Workshops that pass heavy castings and fabrications from hall to hall need a cable-reel rail transfer cart. It is a flat powered cart on four flanged wheels, fed from the mains by a cable that it winds up itself. It runs on a straight, level track through dusty halls, and cranes set the load down on it.

One operator drives it, walking beside it or standing clear of a bulky load, and needs a stop within reach in either place. The cart must halt by itself at both ends of the track, with an independent second cut-off. After a power failure it must be possible to tow it. The cable must never be run over, overstretched or pulled off the cart.

| Target or limit | Value |
|---|---|
| Yearly volume | 120 |
| Payload | 20 t, spread over a bed of 3.6 × 2.0 m |
| Load's centre of mass | up to 300 mm from mid-length, central across |
| Track | gauge 1435 mm, 24 kg/m rail |
| Load on any wheel | at most 85 kN |
| Speed | 0 to 20 m/min |
| Travel | 30 m; floor socket 2 m beyond one end |
| Overall length, width | at most 4.5 m, 2.5 m |
| Deck above rail | at most 850 mm |
| Clearance above rail, wheels apart | at least 25 mm |
| Own mass | at most 6.5 t |
| Supply | 380 V three-phase |
| Stop from full speed, loaded | within 0.3 m |
| Duty | 100 stops an hour |
| Hand controls fixed to the cart | at least 600 mm above rail (IEC 60204-1) |

# The design

**What 20 t does to four wheels**

I allow 5.6 t for the cart, so 25.6 t rolls. With the load 300 mm off centre, the worst wheel carries 196.2/4 × (1 + 300/1350) + 13.7 = 74 kN.

For pull I assume 1 % rolling resistance, 2.5 kN. Reaching 20 m/min in 3 s adds 25,600 × 0.11 = 2.8 kN. The drive must give about 5.4 kN.

**Main choices**

| Question | Chosen | Alternative | Why it loses |
|---|---|---|---|
| Wheel support | between two webs, a bearing each side | overhung wheel | with the bearing 120 mm away, the shaft sees 74 × 0.12 = 8.9 kN m, not 4.4 |
| Bearing seats | corner housings on milled pads | bores through the girder webs | the wheel could only leave after its shaft was drawn out sideways |
| Driven wheels | one axle | all four | an empty cart has 27 kN on one axle; at 0.12 grip that pulls 3.3 kN, and it needs 1.2 |
| Drive | one reducer with two output ends | a gearmotor at each wheel | two motors and brakes would have to share load evenly, or the cart skews |
| Reel drive | motor through a slipping magnetic coupling | gearing from the axle | cable radius grows from 149 to 211 mm, so a fixed ratio gives slack or strain |

**A frame built round the wheels**

The deck is 4000 × 2200 × 15 mm, which leaves 100 mm or more round the load's bed. Two box girders stand over the rails, their webs 15 mm thick with 220 mm between them. They are 600 mm deep between the wheels and 425 mm over them. Half the payload gathered at mid-span gives 98.1 × 2.7/4 = 66 kN m. On a section modulus of 4.6 million mm³ that is 14 MPa, so strength doesn't set the depth. The deep belly backs the upright wheel seats, which with their bolts take the driving and braking force.

Six cross beams at 690 mm pitch join the girders. The four inner ones are 500 mm deep, because the reducer and cable guides mount low on them.

**Wheel units that drop out**

Each seat plate is bent round a notch in the girder. Wheel load presses the housing up against the upper seat, so the bolts don't carry it. A welded frame this long strays by about 3 mm. The pads therefore go in with 6 mm of stock and are milled in one setting, with an 80 mm tongue that keys into each housing. Four M20 bolts free a wheel unit once its coupling is open.

Each wheel is pressed and keyed on a short shaft in two 22314 spherical roller bearings. At the hub's outer end the 70 mm shaft sees 37 kN × 63.5 mm = 2.35 kN m, or 70 MPa, reversing every turn. The shoulders there have ground R1.5 fillets. The housing seals' lips face the wheel, so they keep dust out and let old grease escape.

**Drive torque along the line**

A 2.5 kW, 1400 rpm brake motor and a 76.9:1 reducer turn 350 mm wheels at 18.2 rpm, which is 20 m/min. At 0.9 efficiency the axle gets 17.05 × 76.9 × 0.9 = 1180 N m, or 6.7 kN at the rail against the 5.4 needed.

The motor's peak is 2.2 × 1180 = 2600 N m, and the brake holds 30 × 76.9 = 2310. The reducer is rated 3000 and the couplings 2800. Floating shafts, 199 and 349 mm long, each have two flexing coupling halves, so the reducer need not line up perfectly with the wheels. An inverter sets the speed. A lockable hand lever lifts the brake for towing.

With the brake open, a tow still needs something to pull on, so each end plate carries a 15 mm eye. It stands in line with a girder's inner web, because the plate's middle has no web behind it and the cable runs out there. At 5.4 kN the 2 × 17 × 15 mm of steel beyond its 26 mm hole see 11 MPa. The pull is 628 mm off centre, which puts 5.4 × 0.628/2.7 = 1.3 kN sideways on the wheel flanges.

**Keeping the cable alive**

Four cores of 4 mm² bear about 16 × 15 = 240 N. The reel's coupling slips at 20 N m, 25 at most, so the first layer pulls with 25/0.149 = 168 N. Even a start in 1 s, three times as quick as planned, adds only about 49 N, which makes 217 N. Braking is worse: an empty cart stopped at 0.12 grip while it winds slows at 0.59 m/s², and the drum adds 3.3 × 0.59/0.149² = 88 N. That makes 256 N, more than the cable bears, so before release the coupling must be set to slip at 22 N m at most.

Five layers of seven turns hold 35 × 2π × 0.18 = 39.6 m. A cam stops the outward run after 32 turns, 36.8 m; a second guards the last turns. The drum is only 136 mm wide and the guide arm 2027 mm away, so the cable strays by 1.7° at most and spools without a traversing guide.

A straight run from drum to arm would hit the idlers' tie shaft. A pair of rollers 1035 mm ahead of the drum holds the cable down beneath it. The bottom flanges beside the drum are notched 40 mm, because its 560 mm flanges must pass up through a 510 mm gap.

**Stops and controls**

The operator has a pendant on a 4 m lead and a radio handset, each with its own stop. Two roller levers hang 50 mm above the rail. Track ramps 70 mm high swing the first, which opens that direction's command; ramps 0.5 m further on swing the second, which cuts the drive and sets the brake.

The control box hangs outside the left girder, inside the deck's outline. Fixed cables run through a duct in that girder and conduits through the beams.

**What each family is made of**

| Pieces | Material | Process and what it asks |
|---|---|---|
| Deck, girders, beams, gussets, brackets, towing eyes | S235 | laser-cut and welded; corners cut off over finished welds |
| Seat plates | S235 | laser-cut, bent; bolt holes drilled in the frame |
| Seat pads, drive base | S235 | laser-cut with stock, milled in the frame |
| Wheels | 42CrMo4 | sand cast, milled, hardened through, ground |
| Housings, covers | ductile iron | sand cast with draft, then machined |
| Shafts | C45 | turned, keyseats milled, seats ground |
| Drum | S235 | laser-cut flanges, rolled core, turned hub, welded |
| Guide rollers | acetal | turned |
| Control box and door | DC01, 2 mm | laser-cut, folded, corners welded |

At 120 carts a year, 480 wheels and 960 housings justify patterns for sand casting, but not dies. Motor, reducer, couplings, bearings, reel drive, slip rings and switchgear are bought.

**Order of assembly and service**

Weld the girders, join them with the beams, add stringers, outriggers, ends with their towing eyes, and deck. Then mill the pads and drive base together, and paint. The reducer goes up from below, then the wheel units, then the floating shafts. The reel is built on the bench, cable wound on, and hung from two stringers. Control box and guides come last. The motor's cowl has room to come off for work on the brake.

**Check against the brief**

| Target | Verdict |
|---|---|
| 20 t payload | girders met by calculation, 14 MPa of S235's 235; whole cart to be tested |
| Load's bed | met, deck 4.0 × 2.2 m |
| Wheel load | 74 kN of 85 if the two wheels of each axle bear evenly; not shown on uneven rail, where this stiff frame leans on two opposite wheels. The rail's tolerance has to be worked out from the frame's twist |
| Gauge and rail | flanged wheels made to suit; running to be tested |
| Speed | met, 20 m/min |
| Travel | met; about 33 m of cable must come off the full drum, 36.8 may |
| Length, width | as drawn 4110 mm over the towing eyes, 2200 mm; the length is to be checked again with the ends' safety devices, which may add 390 mm in all |
| Deck height | met, 740 mm |
| Clearance | met with new wheels, 30 mm under the seat plates' feet, or 27 where the frame strays by 3; 2 mm of tread wear then uses up the margin, and the wheels' wear limit must be set by that |
| Own mass | met, 5.6 t |
| Supply | met, inverter, reel motor and transformer are made for 380 V |
| Stop | about 0.18 m: 0.11 braking at 0.12 grip, 0.07 while the brake closes; to be tested |
| End stops, second cut-off | provided; to be tested |
| Cable | lies between the rails, clear of the wheels, and the cams keep its last turns on the drum, both to be tested; pull missed, 256 N against 240 |
| Dust | wheel bearings sealed, box filters IP54; reel drive and slip rings to be tested |
| Towing | each end has a towing eye, and the brake has a hand release; to be tested on those eyes. A dead reel doesn't wind, so before a tow toward the socket the cable must be freed there and gathered onto the cart |
| Duty | braking resistor suits, at most 1.4 kJ × 100/3600 s = 39 W of its 80 W; the motor's heating is to be tested |
| Fixed controls' height | missed; those on the box's door stand 370 to 455 mm above the rail, the emergency stop among the lowest |
| Volume | processes suit 120; not costed |

The missed height comes from hanging the box under the deck's side strip. The operator's working stop is the one in the hand. Even so, the door's controls, main switch included, must be raised to at least 600 mm above the rail before release. The door's top is at 574 mm, and an edge rib keeps the box from going higher. So a separate panel at the side strip has to be worked out, with its guard against swinging loads and the main switch's new wiring.

There are other limits too. The middle edge ribs are only 103 mm deep at the girder, so a load on heavy feet must stand over the girders. Whether such loads occur is still to be asked of the buyer; if so, the ribs must be strengthened. Nothing senses obstacles, so the operator must watch the track. Behind a bulky load that can't be done, so this limit may not stay: before release, each end must get a safety device that stops the cart for anyone in its way. Its kind has to be worked out: it must act more than the 0.18 m stop ahead of the steel, and let the cable through at the guide arm. The model doesn't have these two changes yet: its door controls still stand 370 to 455 mm above the rail, and its ends have no safety devices. The handset must be switched on even when the pendant drives, because no stop is ever bridged. If one wheel alone took the motor's peak, its coupling key would see 2600/0.025 = 104 kN; the inverter can limit the motor, but not the brake's 2310 N m. Its 92 kN on the 3.5 × 56 mm of key in the hub is 471 MPa, beyond C45's yield. Before release, the press fit's share has to be worked out, and a second key added if it is too small; then this is to be tested.

design.py (build123d, millimetres) builds the pieces and their assembly, and ends with product, the parts list, where each made piece names the folder of its shop programs. Its other words: bodies: what moves as one, the first standing still; joins: how the copies of a body hold; joints: a tree, each at 0 in the pose drawn; after: joints that move first; holds_by: the pair that keeps a setting, or hand, or load; stops: copies that meet at the end of a range; couples: gears, screws, belts and cables; rolls: how it runs on the floor; cables: drawn only; order: each copy with the way it comes from, and how far; show: about six seconds of the product at work; along: threaded on before the wire is fixed; carries: the load of its use; yearly: how many are made in a year; spec: the ratings, loads, sizes and flows of such a product; drives: what moves each axis; tools: tool points with their payload; unit: two parts of one bought reducer or screw. Part 1 of 4:

FILE: design.py
"""Cable-reel rail transfer cart: x across the track, y along it, the guide arm at -y."""
import math
from functools import cache

from build123d import *


# ---- Track and axles
DECK_L, DECK_W, DECK_T, DECK_CORNER = 4000, 2200, 15, 10
DECK_HEIGHT, WHEELBASE, FOOT_CLEARANCE = 740, 2700, 30  # heights above the rail
TREAD_R, FLANGE_R, WHEEL_X = 175, 190, 745
RAIL_Z = FLANGE_R - TREAD_R  # off its track, the cart stands on its wheel flanges
AXLE_Y, AXLE_Z = WHEELBASE / 2, FLANGE_R
DECK_Z = RAIL_Z + DECK_HEIGHT
UNDER_Z, LOWEST_Z = DECK_Z - DECK_T, RAIL_Z + FOOT_CLEARANCE
SIDES = (1, -1)
CORNERS = ((1, -1), (-1, -1), (1, 1), (-1, 1))  # near right, near left, far right, far left

# ---- Frame
PLATE_T, RIB_T, HEAVY_T, OVERHANG = 15, 12, 20, 10
SNIPE, CLIP = 20, 8  # corners cut off to clear the 6 mm fillets that are already there; the clips, which lie in view, are welded shut
END_Y = DECK_L / 2 - OVERHANG
GIRDER_END = END_Y - PLATE_T
STRIP_X, STRIP_Z = DECK_W / 2 - OVERHANG - RIB_T, DECK_Z - 158
FLANGE_IN, FLANGE_OUT = 590, 930
WEB_OUT = 870
WEB_IN = 2 * WHEEL_X - WEB_OUT
WEB_XS = (WEB_OUT - PLATE_T / 2, WEB_IN + PLATE_T / 2)
WEB_TOP = UNDER_Z - HEAVY_T
BELLY_Z = DECK_Z - 615
CUTOUT_X, CUTOUT_Z = 430, DECK_Z - 313
NOTCH, SEAT_BEND_R = 125, 30  # from the axle to both faces of the seat plate
SEAT_Z, SEAT_Y = AXLE_Z + NOTCH, AXLE_Y - NOTCH - PLATE_T
WHEEL_SLOT, SLOT_REACH, BELLY_SLOT = 124, 160, 60
WINDOW_W, WINDOW_H = 75, 85
GUSSET_YS, LIFT_Y = (1320, 1655), 1035
LIFT_HOLE_D, LIFT_HOLE_X, LIFT_HOLE_Z = 50, 985, DECK_Z - 257
TOW_X, TOW_Z, TOW_REACH, TOW_HOLE = WEB_XS[1], 465, 65, 26  # the eyes stand in line with a girder's inner web
STIFFENER_Z = DECK_Z - 560
HEEL_FOOT, HEEL_L, HEEL_XS = 95, 260, (WEB_OUT + PLATE_T / 2, WEB_IN - PLATE_T / 2)
BEAM_PITCH, BEAM_W, DEEP_BEAM_Z, END_BEAM_Z = 690, 180, 240, 460
BEAM_YS = tuple((k - 2.5) * BEAM_PITCH for k in range(6))
DRUM_NOTCH_W, DRUM_NOTCH_D = 200, 40  # in the bottom flanges either side of the drum
DIAPHRAGM_YS = tuple(k * BEAM_PITCH / 2 for k in range(-3, 4))
STRINGER_X, STRINGER_H = 200, 140
CONDUIT_D, CONDUIT_WALL, CONDUIT_X, CONDUIT_Z = 42, 3, 500, 560
CROSS_CONDUIT_Y, CROSS_CONDUIT_Z = 200, 660
SHORT_CONDUIT, LONG_CONDUIT = BEAM_PITCH + 110, 2 * BEAM_PITCH + 110
DUCT_D, DUCT_WALL, DUCT_L, DUCT_Y = 76, 4, 270, 170

# ---- Wheel unit; z runs along the axle from the wheel's middle
RIM_HALF, HUB_HALF, HUB_R, WHEEL_WEB, WHEEL_BORE = 55, 58, 65, 30, 75
FLANGE_ROOT, FLANGE_TIP, RIM_IN_R, RIM_BACK_R = -32, -38, 142, 153
WEB_HOLE_D, WEB_HOLE_R, WEB_HOLES = 9, 95, 12  # clamp the wheel while it is machined; the housings hide them
BEARING_D, BEARING_OD, BEARING_W, BEARING_Z = 70, 150, 51, 95  # 22314
BEARING_END = BEARING_Z + BEARING_W
COLLAR_D, NECK_D, STUB_D, STUB_L = 85, 55, 50, 82
SHAFT_END, RELIEF_W, RELIEF_D = BEARING_END + 16, 4, 66.6
SHOULDER_ZS, SHOULDER_R, HUB_CHAMFER = (-HUB_HALF, HUB_HALF - 1), 1.5, 2  # the shoulders at both ends of the wheel's seat have ground fillets, which the hub clears
WHEEL_PRESS, HUB_PRESS, SEAT_PRESS = 0.06, 0.04, 0.02  # interference of the wheel, the coupling hubs and the wheel bearings
WHEEL_KEY, HUB_KEY, REEL_KEY = (20, 12, 100, 7.5), (14, 9, 70, 5.5), (10, 8, 40, 5)  # DIN 6885: width, height, length, depth in the shaft
HOUSING_Z, HOUSING_W, BARREL_R, HOUSING_SEAT, EAR = 62, 108, 101, 115, 130
FLARE_R, FLARE_H, CAST_STOCK = 106, 22, 3
LIP_R, LIP_T, LIP_H = 74.5, 6, 10
BORE_FLOOR = BEARING_Z - HOUSING_Z
SEAL_OD, SEAL_W, SEAL_Z, THROAT_D = 110, 12, 18, 90  # the lip faces the wheel, so it keeps dirt out and lets spent grease pass; it goes on over a fitting cone
PAD_W, PAD_L, PAD_T, PAD_Z, PAD_PLAY, PAD_LEDGE, TONGUE_H = 80, 190, 14, 6, 0.4, 4, 5
FRAME_STRAY, PAD_STOCK = 3, 6  # the welded frame strays so far; the stock on a pad's face and the ledge at each flank are milled off in it
GROOVE_FLOOR = NOTCH - PAD_T
SEAT_BOLT_AT, SEAT_BOLT_Z, SEAT_HOLE, SEAT_THREAD, SEAT_DRILL = -80, 26, 22, 34, 40
COVER_R, COVER_T, BOSS_R, BOSS_H, SPIGOT_L = 103, 10, 78, 5, 23.8
COVER_BOLT_R, COVER_BOLT_ANGLE, COVER_THREAD, COVER_DRILL = 90, 15, 18, 23
NIPPLE_R, NIPPLE_ANGLE = 55, 75
COVER_SEAL_OD, COVER_SEAL_W, COVER_THROAT_D = 72, 8, 60

# ---- Travel drive
TIE_JOINT_X, WHEEL_JOINT_X, REDUCER_JOINT_X, JOINT_GAP = 320, 465, 185, 3  # faces where the couplings part, the reducer's from its own middle
REDUCER_X = 75  # off the centre line, which leaves 145 behind the motor to draw its cowl (136) and reline the brake
COUPLING_FLANGE, COUPLING_BOLT_R = 14, 70.5
STAGES = ((3.5, 14, 59), (2, 16, 73), (1.5, 17, 68))  # module, pinion, wheel, from the output up
SHAFT_HEIGHTS = tuple(sum(m * (a + b) / 2 for m, a, b in STAGES[:k]) for k in range(4))
RATIO = math.prod(b / a for m, a, b in STAGES)
MOTOR_KW, MOTOR_RPM, EFFICIENCY = 2.5, 1400, 0.9
AXLE_TORQUE = 9550 * MOTOR_KW / MOTOR_RPM * RATIO * EFFICIENCY
REDUCER_FOOT, FOOT_T, FOOT_BOLT_X, FOOT_BOLT_ZS = 140, 22, 110, (310, 555)
BASE_Y, BASE_W, BASE_H, BASE_RIB_X = AXLE_Y - REDUCER_FOOT - HEAVY_T, 290, 75, 65  # the base is two bars, one under each pair of foot bolts
BASE_STOCK = 5  # milled off the base in the welded frame
MOTOR_X, MOTOR_Z, MOTOR_BOLT_R = 150, AXLE_Z + SHAFT_HEIGHTS[3], 107.5
MOTOR_GLAND_ZS, MOTOR_GLAND_Y, RELEASE_Z = (215, 170), 122, 312

# ---- Cable reel; z runs along the drum from its middle, and pairs are (drive side, slip-ring side)
# The drum is so narrow that it spools by itself: the cable runs 1.7 degrees at most off the guide arm, 2027 away.
# Seven nested turns take 135 of its width. The flanges stand 60 over the full pack, 50 if its layers cross, and 32 over a piled turn or six turns a layer.
DRUM_Z, CORE_R, CORE_T, DRUM_W, DRUM_FLANGE_R, DRUM_FLANGE_T = 400, 140, 4, 136, 280, 6
CABLE_D, CABLE_LAYERS, LAYER_PITCH, DRUM_TURNS = 18, 5, 15.5, 32
REEL_STRINGER_XS = (130, STRINGER_X)  # these leave 83 behind the reel drive, which comes off its shaft in 78
HANGER_XS, HANGER_BOLT_Y, HANGER_BOLT_Z = tuple(x + HEAVY_T / 2 for x in REEL_STRINGER_XS), 85, 665
TORQUE_ARM_GAP, TORQUE_ARM_T, TORQUE_ARM_L, TORQUE_BUSH_D, BUSH_SLEEVE_D, BUSH_SLEEVE_L = 22, 8, 160, 25, 18, 40
RETAINING_WASHER = (11, 34, 3)  # ISO 7094 M10, wider than the arm's hole; the bush's sleeve backs it under the whole bolt head
UNIT_XS = tuple(x + PLATE_T + TORQUE_ARM_GAP + TORQUE_ARM_T for x in HANGER_XS)  # flange faces of the reel drive and the slip-ring unit
COLLAR_END, COLLAR_SCREW_Z, STUB_DEPTHS = -28, -19, (50, 75)  # from those faces
DOG_SCREW_L, DOG_D, DOG_L, DIMPLE_D, DIMPLE_DEPTH = 16, 5.5, 4, 6, 3.5  # ISO 4028 M8, whose point stands in the shaft and keeps the reel drive on
INSERT_END, INSERT_SCREW_Z = 50, 43  # the inserts stand 2 clear of the shaft's shoulders, and are locked once the reel hangs
DRUM_SEAT_D, DRUM_JOURNAL_D, DRUM_STUB_D, DRUM_BORE_D, DRUM_FLAT = 50, 40, 35, 22, 15.5
DRUM_HUB_D, DRUM_HUB_COLLAR, DRUM_HUB_ENDS, KEY_PLAY = 80, 90, (83, -108), 0.1
DRUM_KEY_Z, REEL_KEY_Z, SET_SCREW_Z, SET_SCREW_ANGLES = -65, UNIT_XS[0] + 26, -92, (90, 180)
LEAD_Z, LEAD_SLOT, DRUM_BORE_END = -133, (40, 16), -108
DRUM_FACE = DRUM_W / 2 + DRUM_FLANGE_T
ENTRY_X, ENTRY_Y, ENTRY_SLOT = -10, 156, (84, 26)  # this and the next two lines lie on the entry flange's outer face
CLAMP_X, CLAMP_BLOCK, CLAMP_PITCH, CLAMP_CABLE = 72, (30, 44, 42.5), 30, 22
JUNCTION_X, JUNCTION_BOX, JUNCTION_LUG, JUNCTION_LUG_T, JUNCTION_LEAD_Z, DRUM_EARTH = 175, (90, 90, 68), (35, -54), 4.5, 52, (70, -75)
UNIT_BOLT_PITCH, REEL_BOLT_R = 102, 90
# The cable bears 240 N. On the first layer the coupling pulls with 134 N (168 at most), and drum and magnet disc, 3.3 kg m2, add 49 N on a ramp of 1 s.
REEL_RATIO, SLIP_TORQUE, SLIP_PEAK = 25, 20, 25
RING_ZS, RING_COVER_H, RING_GLAND_Z, LIMIT_BOX = (24, 46, 68, 90), 125, 57, (84, 84, 70)
COVER_STUD, COVER_STUD_L, REEL_EARTH = (0, -REEL_BOLT_R, 10), 12, (-160, 640)  # the ends of the slip-ring cover's earth wire, on the cover and on the stringer

# ---- Track switches. Their rollers clear the rail by 50; the ramps that work them belong to the track, and stand 70 above the rail.
TRACK_SWITCH_XS, TRACK_SWITCH_Z, TRACK_SWITCH_BODY, TRACK_SWITCH_GLAND = (-440, -300), 175, (64, 64, 30), 20  # travel limit, final limit
TRACK_SWITCH_SCREWS, TRACK_SWITCH_HEAD = tuple((a * 20.5, 20) for a in SIDES), 32
LEVER_PIVOT, LEVER_L, LEVER_ROLLER_D, LEVER_SWING = (TRACK_SWITCH_HEAD / 2, -50, TRACK_SWITCH_BODY[2] / 2), 50, 19, 70
SWITCH_BRACKET_W, SWITCH_BRACKET_T, SWITCH_BRACKET_Z = 220, 8, 145
SWITCH_BRACKET_Y = BEAM_YS[3] - BEAM_W / 2 - SWITCH_BRACKET_T

# ---- Cable guide and lamp
GUIDE_PLATE, GUIDE_Z, GUIDE_BOLT_X = (190, 62, 10), DECK_Z - 96, 57
CHEEK_W, CHEEK_T, CHEEK_GAP, CHEEK_TAPER, CHEEK_TIP = 55, 8, 52, 100, 26
ROLLER_R, ROLLER_WAIST_R, ROLLER_L, ROLLER_LAND, ROLLER_PITCH = 23, 14, 51, 5, 52
SLEEVE_D, SLEEVE_BORE, ROLLER_BORE = 12, 8.5, 12.2
ARM_Y, ARM_CABLE_Z = -END_Y - GUIDE_PLATE[2] - CHEEK_W / 2, DECK_Z - 601
INNER_GUIDE_Y, INNER_CABLE_Z, INNER_GAP, WIDE_ROLLER_R = BEAM_YS[1], 125, 80, 16  # the cable sweeps 28 each way here
WIDE_ROLLER_L = INNER_GAP - 1
ROLLERS = tuple((y, z + k * ROLLER_PITCH / 2) for y, z in ((ARM_Y, ARM_CABLE_Z), (INNER_GUIDE_Y, INNER_CABLE_Z)) for k in SIDES)
LAMP_X, LAMP_Y, LAMP_Z, LAMP_SCREW_R, BRACKET_T = 345, -1900, 470, 60, 6
HOLDER_REACH, HOLDER_HOLE, PLUG_X, PLUG_Z, PENDANT_Y, PENDANT_Z, HANDSET_Y = 140, 50, -380, 400, -880, 240, 880
PLUG_Y = INNER_GUIDE_Y - PLATE_T / 2 - HOLDER_REACH
GRIP, HOLSTER_COLLAR_Z = (72, 60, 12), 120  # the section of pendant and handset, and where their collars hold them
HOOK_L, HOOK_BAR, HOOK_ROOT, HOOK_TIP, HOOK_Z, HANK_R, HANK_TURNS = 92, 18, 50, 35, 580, 100, 4.5
STOCKING_L, STOCKING_WALL, EYE_R, EYE_WIRE, STRAND_X, EYE_RISE = 230, 1.5, 32, 5, 12, 385  # the cable's stocking grip
GRIP_HOOK_L, GRIP_HOOK_Z, TAIL_ZS = HOLDER_REACH + 30, 640, (570, 250)  # where it is parked, and the top and bottom of the slack tail

# ---- Control box; its own x runs along the cart, y up and z out from the girder
BOX_W, BOX_H, BOX_D, BOX_T, BOX_BEND_R, BOX_LIP, BOX_SEAM = 700, 400, 160, 2, 2, 20, 0.4
BOX_Y, BOX_Z = -370, 385
FRAME_EARTH = (-312, -43)  # a fifth pad, left bare, whose bolt earths the frame
BOX_BOLTS = (*((305 * a, 150 * b) for a in SIDES for b in SIDES), FRAME_EARTH)
LID_W, LID_H, LID_D, GASKET_T, GASKET_GAP, GASKET_W = BOX_W + 8, BOX_H + 8, 24, 8, 5.5, 12
LID_Z = BOX_D + GASKET_GAP + BOX_T
HINGE_X, HINGE_Z, HINGE_YS, HINGE_L, HINGE_R, HINGE_T = -LID_W / 2 - 8, LID_Z - LID_D, (130, -130), 60, 6, 4
BOX_EDGE_R = BOX_BEND_R + BOX_T
DOOR_EDGE = Vector(LID_W / 2 - HINGE_X - BOX_EDGE_R, LID_D - BOX_EDGE_R)  # from the hinge; the open door folds right back until this edge lies on the girder
DOOR_SWING = 180 + math.degrees(math.asin((HINGE_Z + PLATE_T - BOX_EDGE_R) / DOOR_EDGE.length) - math.atan2(DOOR_EDGE.Y, DOOR_EDGE.X))
HINGE_PITCH, HINGE_WALL_Z, HINGE_DOOR_X = 36, 115, -315
HINGE_SCREW_YS = tuple(y + a * HINGE_PITCH / 2 for y in HINGE_YS for a in SIDES)
LOCK_X, LOCK_DEPTH, CAM_L, CAM_T, CAM_RAMP = 305, 18, 37, 3, 4
PANEL_W, PANEL_H, PANEL_T, PANEL_Z = 570, 330, 5, 10
PANEL_TOP = PANEL_Z + PANEL_T
STANDOFFS = tuple((272 * a, 150 * b) for a in SIDES for b in SIDES)
RAIL_L, RAIL_SCREW = 320, 135
RAILS = ((-30, 85, 0), (-30, -85, 0), (-235, 0, 90))  # x, y, angle
DEVICE_WIDTHS = ((45, 54, 45, 45, 54, 18, 6.4, 6.4, 6.4), (36, 90, 22.5, 36, 18, 96), (280,))  # on each rail, side by side between two end clamps
DEVICE_H, STRIP_H, END_CLAMP_W = 84, 50, 8
INVERTER_X, INVERTER_W, INVERTER_SCREWS = 205, 126, tuple((52 * a, 100 * b) for a in SIDES for b in SIDES)
RESISTOR, RESISTOR_SCREW = (190, 138), 64
GLAND_Z, EARTH_STUD, CLINCH_HOLE = 50, (-312, -125), 8.7
LARGE_GLANDS, SMALL_GLANDS, PENDANT_GLAND, ANTENNA_Y = (22, -22), (-97, 62, 97, -62, -132), -150, 140
MAIN_SWITCH = (RAILS[0][0] - sum(DEVICE_WIDTHS[0][1:]) / 2, RAILS[0][1])
# From the door's inner face. The switch's square shaft stands 12 deep in the handle's socket and 4 off its floor, so the door may float on its gasket.
SWITCH_SHAFT, SOCKET_PLAY, SOCKET_FLOOR, SHAFT_TIP, SOCKET_MOUTH, FUNNEL_MOUTH = 6, 0.6, 16, 20, 32, 40
BUTTON_XS, OVERRIDE_Y = (-80, -20, 40, 100), 70  # selector, start, pilot lamp, stop; the override key stands above the start button
BUTTON_SPOTS = (*((x, 0) for x in BUTTON_XS), (BUTTON_XS[1], OVERRIDE_Y))
LID_STUD, LID_FILTER = (-295, -82), (-243, 105)
LOOM_D, LOOM_Y, LOOM_LIFT, LOOM_CLIP_XS = 10, -58, 10.5, (-135, -215)
FILTER_CUTOUT, FILTER_FRAME = 92, 116.5

# ---- Standard parts: hexagons (across flats, head, nut) and DIN 127 spring washers (bore, outside, thickness)
HEXAGONS = {6: (10, 4, 5.2), 8: (13, 5.3, 6.8), 10: (16, 6.4, 8.4), 12: (18, 7.5, 10.8), 16: (24, 10, 14.8), 20: (30, 12.5, 18)}
WASHERS = {5: (5.1, 9.2, 1.2), 6: (6.1, 11.8, 1.6), 8: (8.1, 14.8, 2), 10: (10.2, 18.1, 2.2), 12: (12.2, 21.1, 2.5), 16: (16.2, 27.4, 3.5), 20: (20.2, 33.6, 4)}
ON_Z = (Align.CENTER, Align.CENTER, Align.MIN)


# ======== Sketches and places that many pieces share
def outline(*points, plane=Plane.XY, rounds=None):
    """A closed outline; rounds maps a corner's number to its radius."""
    with BuildSketch(plane) as sketch:
        Polygon(*points, align=None)
        for k, radius in (rounds or {}).items():
            fillet(sketch.vertices().sort_by_distance((*points[k], 0))[0], radius)
    return sketch.sketch


def half_section(*points, rounds=None):
    """The (r, z) outline of a round piece."""
    return outline(*points, plane=Plane.XZ, rounds=rounds)


def both_sides(*points):
    """The corners of an outline that is symmetric about its y axis, from those on the right."""
    return [*points, *((-x, y) for x, y in reversed(points))]


def discs(d, centres, z=0):
    with BuildSketch(Plane.XY.offset(z)) as sketch:
        with Locations(*centres):
            Circle(d / 2)
    return sketch.sketch


def tube_holes(d, *centres):
    """Holes with 1 mm of play, in whose bottoms the tubes lie."""
    return discs(d + 1, [(x, y + 0.5) for x, y in centres])


def ring(r, count, start=0):
    """Centres evenly spaced on a circle."""
    return [(r * math.cos(a), r * math.sin(a)) for a in (math.radians(start + 360 * k / count) for k in range(count))]


def belt_shape(low, high, distance, z=0):
    """Two circles of these radii, the second one up the y axis, joined by their tangents."""
    lean = math.asin((low - high) / distance)
    with BuildSketch(Plane.XY.offset(z)) as sketch:
        Circle(low)
        with Locations((0, distance)):
            Circle(high)
        Polygon(*both_sides((low * math.cos(lean), low * math.sin(lean)), (high * math.cos(lean), distance + high * math.sin(lean))), align=None)
    return sketch.sketch


def keyseat(key, shaft_d, z):
    """The floor of a key's seat in a shaft along z, on its +x side."""
    with BuildSketch(Plane.YZ.offset(shaft_d / 2 - key[3])) as sketch:
        with Locations((0, z)):
            SlotOverall(key[2], key[0], rotation=90)
    return sketch.sketch


def keyway_top(key, bore):
    return bore / 2 - key[3] + key[1] + 0.4


def keyed_bore(key, bore, z, play=0):
    with BuildSketch(Plane.XY.offset(z)) as sketch:
        Circle(bore / 2)
        Rectangle(keyway_top(key, bore), key[0] + play, align=(Align.MIN, Align.CENTER))
    return sketch.sketch


def stepped(*steps):
    """The (r, z) corners along a shaft, from steps of (diameter, from, to, chamfer at from, chamfer at to)."""
    points = []
    for d, z0, z1, c0, c1 in steps:
        points += [(d / 2 - c0, z0)] + [(d / 2, z0 + c0)] * bool(c0) + [(d / 2, z1 - c1)] * bool(c1) + [(d / 2 - c1, z1)]
    return points


def across(sx, y, t):
    """Places a plate upright across the cart, its middle at y."""
    return Plane((0, y + sx * t / 2, 0), x_dir=(sx, 0, 0), z_dir=(0, -sx, 0)).location


def along(x, sy, t):
    """Places a plate upright along the cart, its middle at x."""
    return Plane((x - sy * t / 2, 0, 0), x_dir=(0, sy, 0), z_dir=(sy, 0, 0)).location


def axial(x, y, z, way):
    """Places a round piece with its axis across the cart."""
    return Plane((x, y, z), x_dir=(0, way, 0), z_dir=(way, 0, 0)).location


def facing(point, way):
    return Plane(point, z_dir=way).location


def up(z):
    return Pos(0, 0, z)


def on_washer(d):
    return up(WASHERS[d][2])


FLIP = Rot(180, 0, 0)


# ======== Frame: welded plate
@cache
def make_deck():
    with BuildPart() as deck:
        with BuildSketch():
            RectangleRounded(DECK_W, DECK_L, DECK_CORNER)
        extrude(amount=DECK_T)
    return deck.part


def flat_bar(width, length, t):
    with BuildPart() as bar:
        with BuildSketch():
            Rectangle(width, length)
        extrude(amount=t)
    return bar.part


@cache
def make_top_flange():
    return flat_bar(FLANGE_OUT - FLANGE_IN, 2 * GIRDER_END, HEAVY_T)


@cache
def make_bottom_flange():
    with BuildPart() as flange:
        with BuildSketch():
            with Locations(((FLANGE_IN + FLANGE_OUT) / 2 - WHEEL_X, 0)):
                Rectangle(FLANGE_OUT - FLANGE_IN, 2 * SEAT_Y)
            with Locations((0, SEAT_Y), (0, -SEAT_Y)):  # room for the wheels
                RectangleRounded(WHEEL_SLOT, 2 * BELLY_SLOT, 10, mode=Mode.SUBTRACT)
        extrude(amount=PLATE_T)
    return flange.part


@cache
def make_web():
    foot, shelf, bend = BELLY_Z + PLATE_T, SEAT_Z + PLATE_T, SEAT_BEND_R + PLATE_T
    corners = both_sides((SEAT_Y, foot), (SEAT_Y, shelf), (GIRDER_END, shelf), (GIRDER_END, WEB_TOP))
    with BuildPart() as web:
        extrude(outline(*corners, rounds={1: bend, 6: bend}), PLATE_T)
        with BuildSketch():  # windows for the housings' upper bolts
            with Locations(*((sy * (AXLE_Y - SEAT_BOLT_AT), shelf) for sy in SIDES)):
                RectangleRounded(WINDOW_W, 2 * WINDOW_H, 8)
        extrude(amount=PLATE_T, mode=Mode.SUBTRACT)
    return web.part


@cache
def make_ported_web():  # the left girder's web, with a hole for the cable duct
    with BuildPart() as web:
        add(make_web())
        extrude(tube_holes(DUCT_D, (DUCT_Y, BOX_Z)), PLATE_T, mode=Mode.SUBTRACT)
    return web.part


def diaphragm(height):
    with BuildPart() as plate:
        with BuildSketch() as sketch:
            Rectangle(WEB_OUT - WEB_IN - 2 * PLATE_T, height, align=(Align.CENTER, Align.MAX))
            chamfer(sketch.vertices(), SNIPE)  # snipes clear the long seams and vent the box
        extrude(amount=PLATE_T)
    return plate.part


@cache
def make_diaphragm():
    return diaphragm(WEB_TOP - BELLY_Z - PLATE_T)


@cache
def make_end_diaphragm():
    return diaphragm(WEB_TOP - SEAT_Z - PLATE_T)


@cache
def make_seat_plate():
    """Bent round the girder's notch; its origin is the wheel's centre. The bolts' holes are drilled in the welded frame, through those of the pads."""
    outer, far, low, bolt_x = NOTCH + PLATE_T, GIRDER_END - AXLE_Y, LOWEST_Z - AXLE_Z, HOUSING_Z + SEAT_BOLT_Z
    section = outline((far, NOTCH), (far, outer), (-outer, outer), (-outer, low), (-NOTCH, low), (-NOTCH, NOTCH),
                      plane=Plane.YZ.offset(FLANGE_IN - WHEEL_X), rounds={2: SEAT_BEND_R + PLATE_T, 5: SEAT_BEND_R})
    with BuildPart() as seat:
        extrude(section, FLANGE_OUT - FLANGE_IN)
        with BuildSketch():  # the wheel stands through this slot
            with Locations((0, SLOT_REACH)):
                RectangleRounded(WHEEL_SLOT, 4 * SLOT_REACH, 10, align=(Align.CENTER, Align.MAX))
        extrude(amount=FLANGE_R, both=True, mode=Mode.SUBTRACT)
        extrude(discs(SEAT_HOLE, [(a * bolt_x, -SEAT_BOLT_AT) for a in SIDES], NOTCH), PLATE_T, mode=Mode.SUBTRACT)
        extrude(Plane.XZ * discs(SEAT_HOLE, [(a * bolt_x, SEAT_BOLT_AT) for a in SIDES], NOTCH), PLATE_T, mode=Mode.SUBTRACT)
    return seat.part


@cache
def make_mirrored_seat_plate():
    with BuildPart() as seat:
        add(mirror(make_seat_plate(), Plane.YZ, mode=Mode.PRIVATE))
    return seat.part


@cache
def make_seat_pad():  # its tongue keys into the housing's groove; face and flanks are milled after welding
    with BuildPart() as pad:
        with Locations((PAD_Z + PAD_W / 2 - SEAT_BOLT_Z, PAD_L / 2 - EAR - SEAT_BOLT_AT)):
            Box(PAD_W + 2 * PAD_LEDGE, PAD_L, PAD_T - TONGUE_H, align=ON_Z)
            Box(PAD_W, PAD_L, PAD_T, align=ON_Z)
        Cylinder(SEAT_HOLE / 2, PAD_T, align=ON_Z, mode=Mode.SUBTRACT)
    return pad.part


@cache
def make_mirrored_seat_pad():
    with BuildPart() as pad:
        add(mirror(make_seat_pad(), Plane.XZ, mode=Mode.PRIVATE))
    return pad.part


@cache
def make_heel():
    depth = BELLY_Z - LOWEST_Z
    with BuildPart() as heel:
        extrude(outline((0, -CLIP), (-CLIP, 0), (-HEEL_L, 0), (-HEEL_FOOT, -depth), (0, -depth)), PLATE_T)
    return heel.part


@cache
def make_stiffener():
    with BuildPart() as stiffener:
        with BuildSketch() as sketch:
            Rectangle(FLANGE_OUT - WEB_OUT, SEAT_Y - LIFT_Y - HEAVY_T / 2)
            chamfer(sketch.vertices().group_by(Axis.X)[0], CLIP)
        extrude(amount=RIB_T)
    return stiffener.part


def outrigger(*foot):
    """The outline of a plate from the outer web to the side strip, notched for the top flange."""
    return outline(*foot, (STRIP_X, STRIP_Z), (STRIP_X, UNDER_Z), (FLANGE_OUT, UNDER_Z), (FLANGE_OUT, WEB_TOP), (WEB_OUT + SNIPE, WEB_TOP), (WEB_OUT, WEB_TOP - SNIPE))


def clipped_foot(z):
    """The corners of an outrigger's foot that stands on a flange at this height."""
    return (WEB_OUT, z + CLIP), (WEB_OUT + CLIP, z), (FLANGE_OUT, z)


@cache
def make_gusset():
    with BuildPart() as gusset:
        extrude(outrigger(*clipped_foot(SEAT_Z + PLATE_T)), RIB_T)
    return gusset.part


@cache
def make_lifting_plate():
    with BuildPart() as plate:
        extrude(outrigger(*clipped_foot(BELLY_Z + PLATE_T)), HEAVY_T)
        extrude(discs(LIFT_HOLE_D, [(LIFT_HOLE_X, LIFT_HOLE_Z)]), HEAVY_T, mode=Mode.SUBTRACT)
    return plate.part


@cache
def make_edge_rib():  # behind the side strip
    with BuildPart() as rib:
        extrude(outrigger((WEB_OUT, STRIP_Z)), RIB_T)
    return rib.part


@cache
def make_side_strip():
    return flat_bar(2 * END_Y, UNDER_Z - STRIP_Z, RIB_T)


@cache
def make_end_plate():
    """Tapped for the guide arm; one piece serves both ends, and the far one's holes stay empty."""
    with BuildPart() as plate:
        extrude(outline(*both_sides((CUTOUT_X, CUTOUT_Z), (FLANGE_IN, SEAT_Z), (FLANGE_OUT, SEAT_Z), (STRIP_X, STRIP_Z), (STRIP_X, UNDER_Z))), PLATE_T)
        extrude(discs(12, [(a * GUIDE_BOLT_X, GUIDE_Z) for a in SIDES]), PLATE_T, mode=Mode.SUBTRACT)
    return plate.part


@cache
def make_towing_eye():
    with BuildPart() as eye:
        extrude(outline((0, -50), (TOW_REACH, -30), (TOW_REACH, 30), (0, 50), rounds={1: 25, 2: 25}), PLATE_T)
        extrude(discs(TOW_HOLE, [(TOW_REACH - 30, 0)]), PLATE_T, mode=Mode.SUBTRACT)
    return eye.part


def beam_web(bottom):
    with BuildPart() as web:
        extrude(outline(*both_sides((WEB_IN, bottom + HEAVY_T), (WEB_IN, WEB_TOP - SNIPE), (WEB_IN - SNIPE, WEB_TOP))), PLATE_T)
        extrude(tube_holes(CONDUIT_D, *((a * CONDUIT_X, CONDUIT_Z) for a in SIDES)), PLATE_T, mode=Mode.SUBTRACT)
    return web.part


@cache
def make_deep_beam_web():
    return beam_web(DEEP_BEAM_Z)


@cache
def make_end_beam_web():
    return beam_web(END_BEAM_Z)


@cache
def make_beam_top_flange():
    return flat_bar(2 * FLANGE_IN, BEAM_W, HEAVY_T)


@cache
def make_beam_bottom_flange():
    return flat_bar(2 * WEB_IN, BEAM_W, HEAVY_T)


@cache
def make_notched_beam_flange():  # the drum goes up between two of these
    floor, mouth = BEAM_W / 2 - DRUM_NOTCH_D, DRUM_NOTCH_W / 2 + DRUM_NOTCH_D
    with BuildPart() as flange:
        add(make_beam_bottom_flange())
        extrude(outline(*both_sides((DRUM_NOTCH_W / 2, floor), (mouth, BEAM_W / 2)), rounds={0: 40, 3: 40}), HEAVY_T, mode=Mode.SUBTRACT)
    return flange.part


@cache
def make_stringer():  # between two cross beams, coped for their top flanges
    end, cope = (BEAM_PITCH - PLATE_T) / 2, (BEAM_PITCH - BEAM_W) / 2
    with BuildPart() as stringer:
        extrude(outline(*both_sides((end, UNDER_Z - STRINGER_H), (end, WEB_TOP - SNIPE), (end - SNIPE, WEB_TOP), (cope, WEB_TOP), (cope, UNDER_Z))), HEAVY_T)
    return stringer.part


@cache
def make_reel_stringer():
    with BuildPart() as stringer:
        add(make_stringer())
        extrude(discs(16, [(a * HANGER_BOLT_Y, HANGER_BOLT_Z) for a in SIDES]), HEAVY_T, mode=Mode.SUBTRACT)
        extrude(discs(6, [REEL_EARTH]), HEAVY_T, mode=Mode.SUBTRACT)  # left bare for the earth wire; only the left one's is used
        extrude(tube_holes(CONDUIT_D, (CROSS_CONDUIT_Y, CROSS_CONDUIT_Z)), HEAVY_T, mode=Mode.SUBTRACT)
    return stringer.part


BASE_BOLTS = [(a * FOOT_BOLT_X, 0) for a in SIDES]


@cache
def make_drive_base():  # face and holes are machined after welding, in one setting of the frame with the seat pads, which lines the reducer up with the axle
    with BuildPart() as base:
        with BuildSketch():
            RectangleRounded(BASE_W, BASE_H, 10)
            with Locations(*BASE_BOLTS):
                Circle(8, mode=Mode.SUBTRACT)
        extrude(amount=HEAVY_T)
    return base.part


@cache
def make_base_rib():
    root, foot = BEAM_YS[4] + PLATE_T / 2, DEEP_BEAM_Z + HEAVY_T
    low, high = (z - a * (BASE_H / 2 - 10) for z, a in zip(FOOT_BOLT_ZS, SIDES))
    with BuildPart() as rib:
        extrude(outline((root, foot + SNIPE), (root + SNIPE, foot), (BEAM_YS[4] + BEAM_W / 2, foot), (BASE_Y, low), (BASE_Y, high), (root, WEB_TOP - 30)), HEAVY_T)
    return rib.part


def tube(d, wall, length):
    with BuildPart() as pipe:
        with BuildSketch():
            Circle(d / 2)
            Circle(d / 2 - wall, mode=Mode.SUBTRACT)
        extrude(amount=length / 2, both=True)
    return pipe.part


@cache
def make_duct():  # takes the cables through the left girder
    return tube(DUCT_D, DUCT_WALL, DUCT_L)


@cache
def make_short_conduit():
    return tube(CONDUIT_D, CONDUIT_WALL, SHORT_CONDUIT)


@cache
def make_long_conduit():
    return tube(CONDUIT_D, CONDUIT_WALL, LONG_CONDUIT)


@cache
def make_box_pad():
    with BuildPart() as pad:
        with BuildSketch():
            RectangleRounded(70, 70, 6)
            Circle(5, mode=Mode.SUBTRACT)
        extrude(amount=PLATE_T)
    return pad.part


@cache
def make_holster_collar():  # keeps the pendant or the handset upright
    width, depth, corner = GRIP
    with BuildPart() as collar:
        extrude(outline(*both_sides((width / 2 + 16, -HOLDER_REACH), (width / 2 + 16, depth / 2 + 16)), rounds={1: 20, 2: 20}), BRACKET_T)
        with BuildSketch():
            RectangleRounded(width + 2, depth + 2, corner + 1)
            Rectangle(HOLDER_HOLE + 2, depth, align=(Align.CENTER, Align.MIN))
        extrude(amount=BRACKET_T, mode=Mode.SUBTRACT)
    return collar.part


@cache
def make_holder():  # the foot of a holster for the pendant, the handset or the parked plug
    with BuildPart() as holder:
        extrude(outline(*both_sides((45, -HOLDER_REACH), (45, 45)), rounds={1: 20, 2: 20}), BRACKET_T)
        with BuildSketch():
            Circle(HOLDER_HOLE / 2)
            Rectangle(CABLE_D + 4, 45, align=(Align.CENTER, Align.MIN))
        extrude(amount=BRACKET_T, mode=Mode.SUBTRACT)
    return holder.part


def hook(length):
    with BuildPart() as plate:
        extrude(outline((0, 0), (0, -HOOK_ROOT), (length, -HOOK_BAR), (length, HOOK_TIP), (length - HOOK_BAR, HOOK_TIP), (length - HOOK_BAR, 0),
                        rounds={2: 20, 3: 8, 4: 8, 5: 8}), PLATE_T)
    return plate.part


@cache
def make_cable_hook():  # carries the pendant's lead
    return hook(HOOK_L)


@cache
def make_grip_hook():  # takes the reel's pull while the cable is parked
    return hook(GRIP_HOOK_L)


@cache
def make_switch_bracket():  # hangs on the edge of a cross beam's flange
    left, right = (sum(TRACK_SWITCH_XS) / 2 - a * SWITCH_BRACKET_W / 2 for a in SIDES)
    top = DEEP_BEAM_Z + HEAVY_T
    with BuildPart() as bracket:
        extrude(outline((left, SWITCH_BRACKET_Z), (right, SWITCH_BRACKET_Z), (right, top), (left, top), rounds={0: 10, 1: 10}), SWITCH_BRACKET_T)
        extrude(discs(5, [(x + dx, TRACK_SWITCH_Z + dz) for x in TRACK_SWITCH_XS for dx, dz in TRACK_SWITCH_SCREWS]), SWITCH_BRACKET_T, mode=Mode.SUBTRACT)
    return bracket.part


@cache
def make_lamp_bracket():
    with BuildPart() as bracket:
        extrude(outline(*both_sides((75, -GIRDER_END - LAMP_Y), (75, 75)), rounds={1: 30, 2: 30}), BRACKET_T)
        extrude(discs(6, ring(LAMP_SCREW_R, 3, 90)), BRACKET_T, mode=Mode.SUBTRACT)
        extrude(discs(20, [(0, 0)]), BRACKET_T, mode=Mode.SUBTRACT)
    return bracket.part


# ======== Wheel unit
def wheel_dish(side):
    """The cast hollow between hub and rim: the outer one (1), or the one behind the flange (-1)."""
    rim, web, over = RIM_IN_R if side > 0 else RIM_BACK_R, WHEEL_WEB / 2, HUB_HALF + 2 * CAST_STOCK
    slope = (rim - 134) / (RIM_HALF - web)
    points = (HUB_R - 1, over), (HUB_R + 7, web), (134, web), (134 + slope * (over - web), over)
    return half_section(*((r, side * z) for r, z in points), rounds={1: 16, 2: 16})


def tread_profile():
    """Tread and flange, from the outer face back; the flange suits a gauge of 1435 on 24 kg/m rail."""
    return half_section((100, RIM_HALF), (TREAD_R - 2, RIM_HALF), (TREAD_R, RIM_HALF - 2), (TREAD_R, FLANGE_ROOT), (FLANGE_R, FLANGE_TIP),
                        (FLANGE_R, 2 - RIM_HALF), (FLANGE_R - 2, -RIM_HALF), (100, -RIM_HALF), rounds={3: 6, 4: 6})


@cache
def make_wheel():
    r, c = WHEEL_BORE / 2, HUB_CHAMFER
    with BuildPart() as wheel:
        revolve(tread_profile(), Axis.Z)
        revolve(half_section((r + c, HUB_HALF), (100, HUB_HALF), (100, -HUB_HALF), (r + c, -HUB_HALF), (r, c - HUB_HALF), (r, HUB_HALF - c)), Axis.Z)
        for side in SIDES:
            revolve(wheel_dish(side), Axis.Z, mode=Mode.SUBTRACT)
        extrude(keyed_bore(WHEEL_KEY, WHEEL_BORE, -HUB_HALF), 2 * HUB_HALF, mode=Mode.SUBTRACT)
        extrude(discs(WEB_HOLE_D, ring(WEB_HOLE_R, WEB_HOLES)), HUB_HALF, both=True, mode=Mode.SUBTRACT)
    return wheel.part


def wheel_shaft_steps(joint_x):
    """From the coupling's end outward; both threads are M70 x 2."""
    tip, journal, relief = joint_x + JOINT_GAP - WHEEL_X, BEARING_D + SEAT_PRESS, BEARING_END - 2
    return ((STUB_D + HUB_PRESS, tip, tip + STUB_L, 1.5, 0), (NECK_D, tip + STUB_L, -SHAFT_END, 1.5, 0),
            (BEARING_D, -SHAFT_END, -relief - RELIEF_W, 1.5, 0), (RELIEF_D, -relief - RELIEF_W, -relief, 0, 0),
            (journal, -relief, -BEARING_Z, 0, 0), (COLLAR_D, -BEARING_Z, -HUB_HALF, 1, 0),
            (WHEEL_BORE + WHEEL_PRESS, *SHOULDER_ZS, 0, 0.8), (journal, SHOULDER_ZS[1], relief, 0, 0),
            (RELIEF_D, relief, relief + RELIEF_W, 0, 0), (BEARING_D, relief + RELIEF_W, SHAFT_END, 0, 1.5))


def wheel_shaft(joint_x):
    steps = wheel_shaft_steps(joint_x)
    tip = steps[0][1]
    corners = [(0, tip), *stepped(*steps), (0, SHAFT_END)]
    fillets = {corners.index((d / 2, z)): SHOULDER_R for d, z, *_ in steps if z in SHOULDER_ZS}
    with BuildPart() as shaft:
        revolve(half_section(*corners, rounds=fillets), Axis.Z)
        extrude(keyseat(WHEEL_KEY, WHEEL_BORE, 0), WHEEL_KEY[1], mode=Mode.SUBTRACT)
        extrude(keyseat(HUB_KEY, STUB_D, tip + STUB_L / 2), HUB_KEY[1], mode=Mode.SUBTRACT)
    return shaft.part


@cache
def make_driven_wheel_shaft():
    return wheel_shaft(WHEEL_JOINT_X)


@cache
def make_idler_wheel_shaft():
    return wheel_shaft(TIE_JOINT_X)


SPACER_BORE, SPACER_L = BEARING_D + 0.1, BEARING_Z - HUB_HALF


@cache
def make_spacer():  # between hub and outer bearing; the seal runs on it
    r = SPACER_BORE / 2
    with BuildPart() as spacer:
        revolve(half_section((r + 0.5, 0), *stepped((COLLAR_D, 0, SPACER_L, 0, 1)), (r, SPACER_L), (r, 0.5)), Axis.Z)
    return spacer.part


def housing_casting(height):
    """The housing as cast: a barrel and a corner block with 1 degree of draft, a flare toward the wheel, and a dust lip round the wheel's hub."""
    seat = HOUSING_SEAT + CAST_STOCK + 2
    with BuildSketch() as section:
        Circle(BARREL_R + 1)
        Polygon((seat, seat), (-EAR - 1, seat), (-EAR - 1, 72), (-60, 30), (30, -60), (72, -EAR - 1), (seat, -EAR - 1), align=None)
        fillet(section.vertices().sort_by_distance((seat, seat, 0))[0], 55)
        for corner in ((-EAR, 72), (72, -EAR), (-88, 50), (50, -88)):
            fillet(section.vertices().sort_by_distance((*corner, 0))[0], 10)
    with BuildPart() as casting:
        extrude(section.sketch, height, taper=1)
        revolve(half_section((0, 0), (LIP_R - LIP_T, 0), (LIP_R - LIP_T + 0.3, -LIP_H), (LIP_R - 0.3, -LIP_H), (LIP_R, 0), (FLARE_R, 0), (FLARE_R - 0.1, 6),
                             (BARREL_R - 2, FLARE_H + 4), (0, FLARE_H + 4), rounds={1: 2, 4: 2}), Axis.Z)
    return casting.part


@cache
def make_housing():
    """Corner bearing housing, with seats on +x and +y; turned over, it serves the other hand."""
    r, seal = BEARING_OD / 2, SEAL_OD / 2
    bore = half_section((0, 0), (THROAT_D / 2, 0), (THROAT_D / 2, SEAL_Z), (seal, SEAL_Z), (seal, BORE_FLOOR), (r, BORE_FLOOR),
                        (r, HOUSING_W - 1), (r + 1, HOUSING_W), (0, HOUSING_W))
    with BuildPart() as housing:
        add(housing_casting(HOUSING_W))
        revolve(bore, Axis.Z, mode=Mode.SUBTRACT)
        for seat, hand in ((Plane.YZ, 1), (Plane.XZ.rotated((0, 0, 180)), -1)):
            with Locations(seat.offset(HOUSING_SEAT)):
                Box(4 * EAR, 4 * EAR, 20, align=ON_Z, mode=Mode.SUBTRACT)
            with BuildSketch(seat.offset(GROOVE_FLOOR)):
                with Locations((0, PAD_Z + PAD_W / 2)):
                    Rectangle(4 * EAR, PAD_W + PAD_PLAY)
            extrude(amount=20, mode=Mode.SUBTRACT)
            extrude(seat * discs(20, [(hand * SEAT_BOLT_AT, SEAT_BOLT_Z)], GROOVE_FLOOR), -SEAT_THREAD, mode=Mode.SUBTRACT)
            extrude(seat * discs(17.5, [(hand * SEAT_BOLT_AT, SEAT_BOLT_Z)], GROOVE_FLOOR), -SEAT_DRILL, mode=Mode.SUBTRACT)
        extrude(discs(8, COVER_BOLTS, HOUSING_W), -COVER_THREAD, mode=Mode.SUBTRACT)
        extrude(discs(6.8, COVER_BOLTS, HOUSING_W), -COVER_DRILL, mode=Mode.SUBTRACT)
    return housing.part


COVER_BOLTS = ring(COVER_BOLT_R, 3, COVER_BOLT_ANGLE)
NIPPLE = ring(NIPPLE_R, 1, NIPPLE_ANGLE)[0]
COVER_H, SPIGOT_R = COVER_T + BOSS_H, BEARING_OD / 2 - 0.03
COVER_BACK = ((SPIGOT_R - 1, -SPIGOT_L), (SPIGOT_R, 1 - SPIGOT_L), (SPIGOT_R, 0), (COVER_R, 0))
COVER_FRONT = ((COVER_R, COVER_T - 1), (COVER_R - 1, COVER_T), (BOSS_R, COVER_T), (BOSS_R, COVER_H - 3), (BOSS_R - 3, COVER_H))
COVER_SEAL_SEAT = ((COVER_SEAL_OD / 2 + 0.5, COVER_H), (COVER_SEAL_OD / 2, COVER_H - 0.5), (COVER_SEAL_OD / 2, COVER_H - COVER_SEAL_W),
                   (COVER_THROAT_D / 2, COVER_H - COVER_SEAL_W), (COVER_THROAT_D / 2, 0))


def cover_hollow():  # the cast grease room inside the spigot
    return half_section((0, 0), (63, 0), (66, -SPIGOT_L - 2 * CAST_STOCK), (0, -SPIGOT_L - 2 * CAST_STOCK), rounds={1: 4})


@cache
def make_blind_cover():
    with BuildPart() as cover:
        revolve(half_section((0, -SPIGOT_L), *COVER_BACK, *COVER_FRONT, (0, COVER_H)), Axis.Z)
        revolve(cover_hollow(), Axis.Z, mode=Mode.SUBTRACT)
        extrude(discs(9, COVER_BOLTS), COVER_T, mode=Mode.SUBTRACT)
        extrude(discs(8, [NIPPLE], -1), COVER_H + 1, mode=Mode.SUBTRACT)
    return cover.part


@cache
def make_open_cover():
    with BuildPart() as cover:
        add(make_blind_cover())
        revolve(half_section((0, COVER_H), *COVER_SEAL_SEAT, (0, 0)), Axis.Z, mode=Mode.SUBTRACT)
    return cover.part

def link_shaft_steps(length):
    half, seat = length / 2, STUB_D + HUB_PRESS
    return (seat, -half, STUB_L - half, 1.5, 0), (NECK_D, STUB_L - half, half - STUB_L, 0, 0), (seat, half - STUB_L, half, 0, 1.5)


def link_shaft(length):
    with BuildPart() as shaft:
        revolve(half_section((0, -length / 2), *stepped(*link_shaft_steps(length)), (0, length / 2)), Axis.Z)
        for end in SIDES:
            extrude(keyseat(HUB_KEY, STUB_D, end * (length - STUB_L) / 2), HUB_KEY[1], mode=Mode.SUBTRACT)
    return shaft.part


SHORT_DRIVE_SHAFT_L, DRIVE_SHAFT_L = (WHEEL_JOINT_X - a * REDUCER_X - REDUCER_JOINT_X - 2 * JOINT_GAP for a in SIDES)
TIE_SHAFT_L = 2 * (TIE_JOINT_X - JOINT_GAP)


@cache
def make_drive_shaft():
    return link_shaft(DRIVE_SHAFT_L)


@cache
def make_short_drive_shaft():
    return link_shaft(SHORT_DRIVE_SHAFT_L)


@cache
def make_tie_shaft():  # ties the idler wheels
    return link_shaft(TIE_SHAFT_L)


# ======== Cable reel
@cache
def make_drum_core():  # rolled, its seam welded on the -x side
    return tube(2 * CORE_R, CORE_T, DRUM_W)


CLAMP_BOLTS = [(CLAMP_X, ENTRY_Y + a * CLAMP_PITCH / 2) for a in SIDES]
JUNCTION_LUGS = [(a * JUNCTION_LUG[0], a * JUNCTION_LUG[1]) for a in SIDES]
JUNCTION_BOLTS = [(JUNCTION_X + x, y) for x, y in JUNCTION_LUGS]


@cache
def make_drum_flange():
    with BuildPart() as flange:
        with BuildSketch():
            Circle(DRUM_FLANGE_R)
            Circle(DRUM_HUB_D / 2 + 0.2, mode=Mode.SUBTRACT)
            with Locations((-CORE_R + 30, 0)):  # vents the welded core
                Circle(5, mode=Mode.SUBTRACT)
        extrude(amount=DRUM_FLANGE_T)
    return flange.part


@cache
def make_entry_flange():
    """The cable leaves the core through the slot; its clamp, junction box and earth bolt lie in the open on the outer face."""
    with BuildPart() as flange:
        add(make_drum_flange())
        with BuildSketch():
            with Locations((ENTRY_X, ENTRY_Y)):
                SlotOverall(*ENTRY_SLOT)
            with Locations(*CLAMP_BOLTS, *JUNCTION_BOLTS, DRUM_EARTH):
                Circle(3)
        extrude(amount=DRUM_FLANGE_T, mode=Mode.SUBTRACT)
    return flange.part


DRUM_HUB_STEPS = ((DRUM_HUB_D, DRUM_HUB_ENDS[1], -DRUM_W / 2, 1, 0), (DRUM_HUB_COLLAR, -DRUM_W / 2, DRUM_W / 2, 0, 0), (DRUM_HUB_D, DRUM_W / 2, DRUM_HUB_ENDS[0], 0, 1))
SET_SCREWS = [Rot(0, 0, angle) * facing((DRUM_SEAT_D / 2, 0, SET_SCREW_Z), (1, 0, 0)) for angle in SET_SCREW_ANGLES]  # where their holes meet the bore


@cache
def make_drum_hub():
    """One sleeve through both flanges, which lie against its collar."""
    (high, low), r = DRUM_HUB_ENDS, DRUM_SEAT_D / 2
    with BuildPart() as hub:
        revolve(half_section((r, low + 0.5), (r + 0.5, low), *stepped(*DRUM_HUB_STEPS), (r + 0.5, high), (r, high - 0.5)), Axis.Z)
        extrude(keyed_bore(HUB_KEY, DRUM_SEAT_D, low, KEY_PLAY), high - low, mode=Mode.SUBTRACT)
        with Locations(*SET_SCREWS):
            Cylinder(5, DRUM_HUB_D / 2, mode=Mode.SUBTRACT)
    return hub.part


DRUM_SHOULDERS = [a * (x - INSERT_END - 2) for a, x in zip(SIDES, HANGER_XS)]
DRUM_JOURNAL_ENDS = [a * (x + COLLAR_END) for a, x in zip(SIDES, UNIT_XS)]
DRUM_SHAFT_ENDS = [a * (x + depth) for a, x, depth in zip(SIDES, UNIT_XS, STUB_DEPTHS)]
DRUM_SHAFT_STEPS = ((DRUM_STUB_D - 0.02, DRUM_SHAFT_ENDS[1], DRUM_JOURNAL_ENDS[1], 1, 0), (DRUM_JOURNAL_D - 0.02, DRUM_JOURNAL_ENDS[1], DRUM_SHOULDERS[1], 1, 0),
                    (DRUM_SEAT_D - 0.04, DRUM_SHOULDERS[1], DRUM_SHOULDERS[0], 1, 1), (DRUM_JOURNAL_D - 0.02, DRUM_SHOULDERS[0], DRUM_JOURNAL_ENDS[0], 0, 1),
                    (DRUM_STUB_D - 0.02, DRUM_JOURNAL_ENDS[0], DRUM_SHAFT_ENDS[0], 0, 1))
DRUM_FLAT_END = DRUM_JOURNAL_ENDS[1] - 2
DIMPLE_Z, DIMPLE_FLOOR = UNIT_XS[0] + COLLAR_SCREW_Z, DRUM_STUB_D / 2 - DIMPLE_DEPTH


@cache
def make_drum_shaft():
    """Bored from one end for the leads, with a flat there that turns the slip rings; the other end has a keyseat and a dimple for the reel drive."""
    high, low = DRUM_SHAFT_ENDS
    with BuildPart() as shaft:
        revolve(half_section((0, low), *stepped(*DRUM_SHAFT_STEPS), (0, high)), Axis.Z)
        extrude(discs(DRUM_BORE_D, [(0, 0)], low), DRUM_BORE_END - low, mode=Mode.SUBTRACT)
        extrude(keyseat(HUB_KEY, DRUM_SEAT_D, DRUM_KEY_Z), HUB_KEY[1], mode=Mode.SUBTRACT)
        extrude(keyseat(REEL_KEY, DRUM_STUB_D, REEL_KEY_Z), REEL_KEY[1], mode=Mode.SUBTRACT)
        extrude(Plane.YZ * discs(DIMPLE_D, [(0, DIMPLE_Z)], -DIMPLE_FLOOR), -DIMPLE_DEPTH, mode=Mode.SUBTRACT)
        with BuildSketch(Plane.YZ):
            with Locations((0, LEAD_Z)):
                SlotOverall(*LEAD_SLOT, rotation=90)
        extrude(amount=DRUM_SEAT_D, mode=Mode.SUBTRACT)
        with Locations((DRUM_FLAT, 0, low)):
            Box(10, DRUM_STUB_D, DRUM_FLAT_END - low, align=(Align.MIN, Align.CENTER, Align.MIN), mode=Mode.SUBTRACT)
    return shaft.part


UNIT_BOLTS = [(a * UNIT_BOLT_PITCH / 2, b * UNIT_BOLT_PITCH / 2) for a in SIDES for b in SIDES]
REEL_BOLTS = ring(REEL_BOLT_R, 4, 45)


@cache
def make_reel_hanger():
    top = HANGER_BOLT_Z - DRUM_Z
    with BuildPart() as hanger:
        extrude(outline(*both_sides((120, -100), (120, top + 40)), rounds={0: 80, 3: 80, 1: 15, 2: 15}), PLATE_T)
        for d, centres in ((60, [(0, 0)]), (17.5, [(a * HANGER_BOLT_Y, top) for a in SIDES]), (12, UNIT_BOLTS), (10, [(0, TORQUE_ARM_L)])):
            extrude(discs(d, centres), PLATE_T, mode=Mode.SUBTRACT)
    return hanger.part


@cache
def make_torque_arm():
    """The reel drive and the slip-ring unit ride on the drum's shaft; each has such an arm, whose rubber bush takes only the torque."""
    with BuildPart() as arm:
        extrude(belt_shape(REEL_BOLT_R + 14, TORQUE_BUSH_D + 3, TORQUE_ARM_L), TORQUE_ARM_T)
        for d, centres in ((64, [(0, 0)]), (8, REEL_BOLTS), (TORQUE_BUSH_D, [(0, TORQUE_ARM_L)])):
            extrude(discs(d, centres), TORQUE_ARM_T, mode=Mode.SUBTRACT)
    return arm.part


# ======== Cable guide
@cache
def make_guide_plate():
    with BuildPart() as plate:
        with BuildSketch():
            RectangleRounded(*GUIDE_PLATE[:2], 2)
            with GridLocations(2 * GUIDE_BOLT_X, 0, 2, 1):
                Circle(13.5 / 2, mode=Mode.SUBTRACT)
        extrude(amount=GUIDE_PLATE[2])
    return plate.part


def cheek(*head):
    """A flat bar with a pointed foot; its origin lies between the two rollers."""
    w, tip = CHEEK_W / 2, -ROLLER_PITCH / 2 - CHEEK_TIP
    with BuildPart() as bar:
        extrude(outline((-w, tip + 22), (-6, tip), (6, tip), (w, tip + 22), *head), CHEEK_T)
        extrude(discs(8.5, [(0, k * ROLLER_PITCH / 2) for k in SIDES]), CHEEK_T, mode=Mode.SUBTRACT)
    return bar.part


@cache
def make_arm_cheek():
    top = GUIDE_Z + GUIDE_PLATE[1] / 2 - ARM_CABLE_Z
    return cheek((CHEEK_W / 2, top), (0, top), (-CHEEK_W / 2, top - CHEEK_TAPER))


@cache
def make_inner_cheek():
    return cheek(*both_sides((CHEEK_W / 2, DEEP_BEAM_Z - INNER_CABLE_Z)))


@cache
def make_roller():
    half, r = ROLLER_L / 2, ROLLER_BORE / 2
    with BuildPart() as roller:
        with BuildSketch(Plane.XZ):
            with BuildLine():
                Polyline((ROLLER_R, half - ROLLER_LAND), (ROLLER_R, half), (r, half), (r, -half), (ROLLER_R, -half), (ROLLER_R, ROLLER_LAND - half))
                ThreePointArc((ROLLER_R, ROLLER_LAND - half), (ROLLER_WAIST_R, 0), (ROLLER_R, half - ROLLER_LAND))
            make_face()
        revolve(axis=Axis.Z)
    return roller.part


@cache
def make_wide_roller():  # holds the cable down under the tie shaft, and lets it run sideways
    half, r = WIDE_ROLLER_L / 2, ROLLER_BORE / 2
    with BuildPart() as roller:
        revolve(half_section((r, -half), *stepped((2 * WIDE_ROLLER_R, -half, half, 0, 0)), (r, half)), Axis.Z)
    return roller.part


def roller_sleeve(gap):
    """Clamped between the cheeks, so that the roller runs free."""
    half, r = gap / 2, SLEEVE_BORE / 2
    with BuildPart() as sleeve:
        revolve(half_section((r, -half), *stepped((SLEEVE_D, -half, half, 0, 0.3)), (r, half)), Axis.Z)
    return sleeve.part


@cache
def make_roller_sleeve():
    return roller_sleeve(CHEEK_GAP)


@cache
def make_wide_sleeve():
    return roller_sleeve(INNER_GAP)


# ======== Control box
def folded(width, depth, lip, plane):
    """The section of a tray, whose walls end in inward lips if lip is given."""
    height, t = depth * (1 if lip else 2), BOX_T
    with BuildSketch(plane) as section:
        with Locations((0, height / 2)):
            RectangleRounded(width, height, BOX_BEND_R + t)
            RectangleRounded(width - 2 * t, height - 2 * t, BOX_BEND_R, mode=Mode.SUBTRACT)
        with Locations((0, depth - t if lip else depth)):
            Rectangle(width - 2 * lip, height, align=(Align.CENTER, Align.MIN), mode=Mode.SUBTRACT)
    return section.sketch


def tray(width, height, depth, lip):
    """Folded from one blank, with a lip on the long walls if lip is given.
    Seams and corner reliefs are welded shut and dressed before coating; the beads aren't drawn"""
    with BuildPart() as part:
        extrude(folded(height, depth, lip, Plane.YZ), width / 2 - BOX_T - BOX_SEAM, both=True)
        with GridLocations(width, 0, 2, 1):  # corner reliefs
            Box(2 * BOX_EDGE_R, height, BOX_EDGE_R, align=ON_Z, mode=Mode.SUBTRACT)
        extrude(folded(width, depth, 0, Plane.XZ), height / 2 - BOX_EDGE_R, both=True)
        with Locations(up(BOX_EDGE_R)):
            with GridLocations(width - BOX_T, 0, 2, 1):
                Box(BOX_T, height - 2 * BOX_T, depth - BOX_EDGE_R, align=ON_Z)
    return part.part


def filter_cutout(plane, centre):
    with BuildSketch(plane) as cutout:
        with Locations(centre):
            RectangleRounded(FILTER_CUTOUT, FILTER_CUTOUT, 2)
    return cutout.sketch


BACK_HOLES = ((11, BOX_BOLTS), (CLINCH_HOLE, STANDOFFS), (6, [EARTH_STUD]))
WALL_HOLES = ((-1, 25.5, LARGE_GLANDS, GLAND_Z), (-1, 16.5, SMALL_GLANDS, GLAND_Z), (1, 16.5, (PENDANT_GLAND, ANTENNA_Y), GLAND_Z),
              (-1, CLINCH_HOLE, HINGE_SCREW_YS, HINGE_WALL_Z))  # wall, diameter, heights, distance from the back
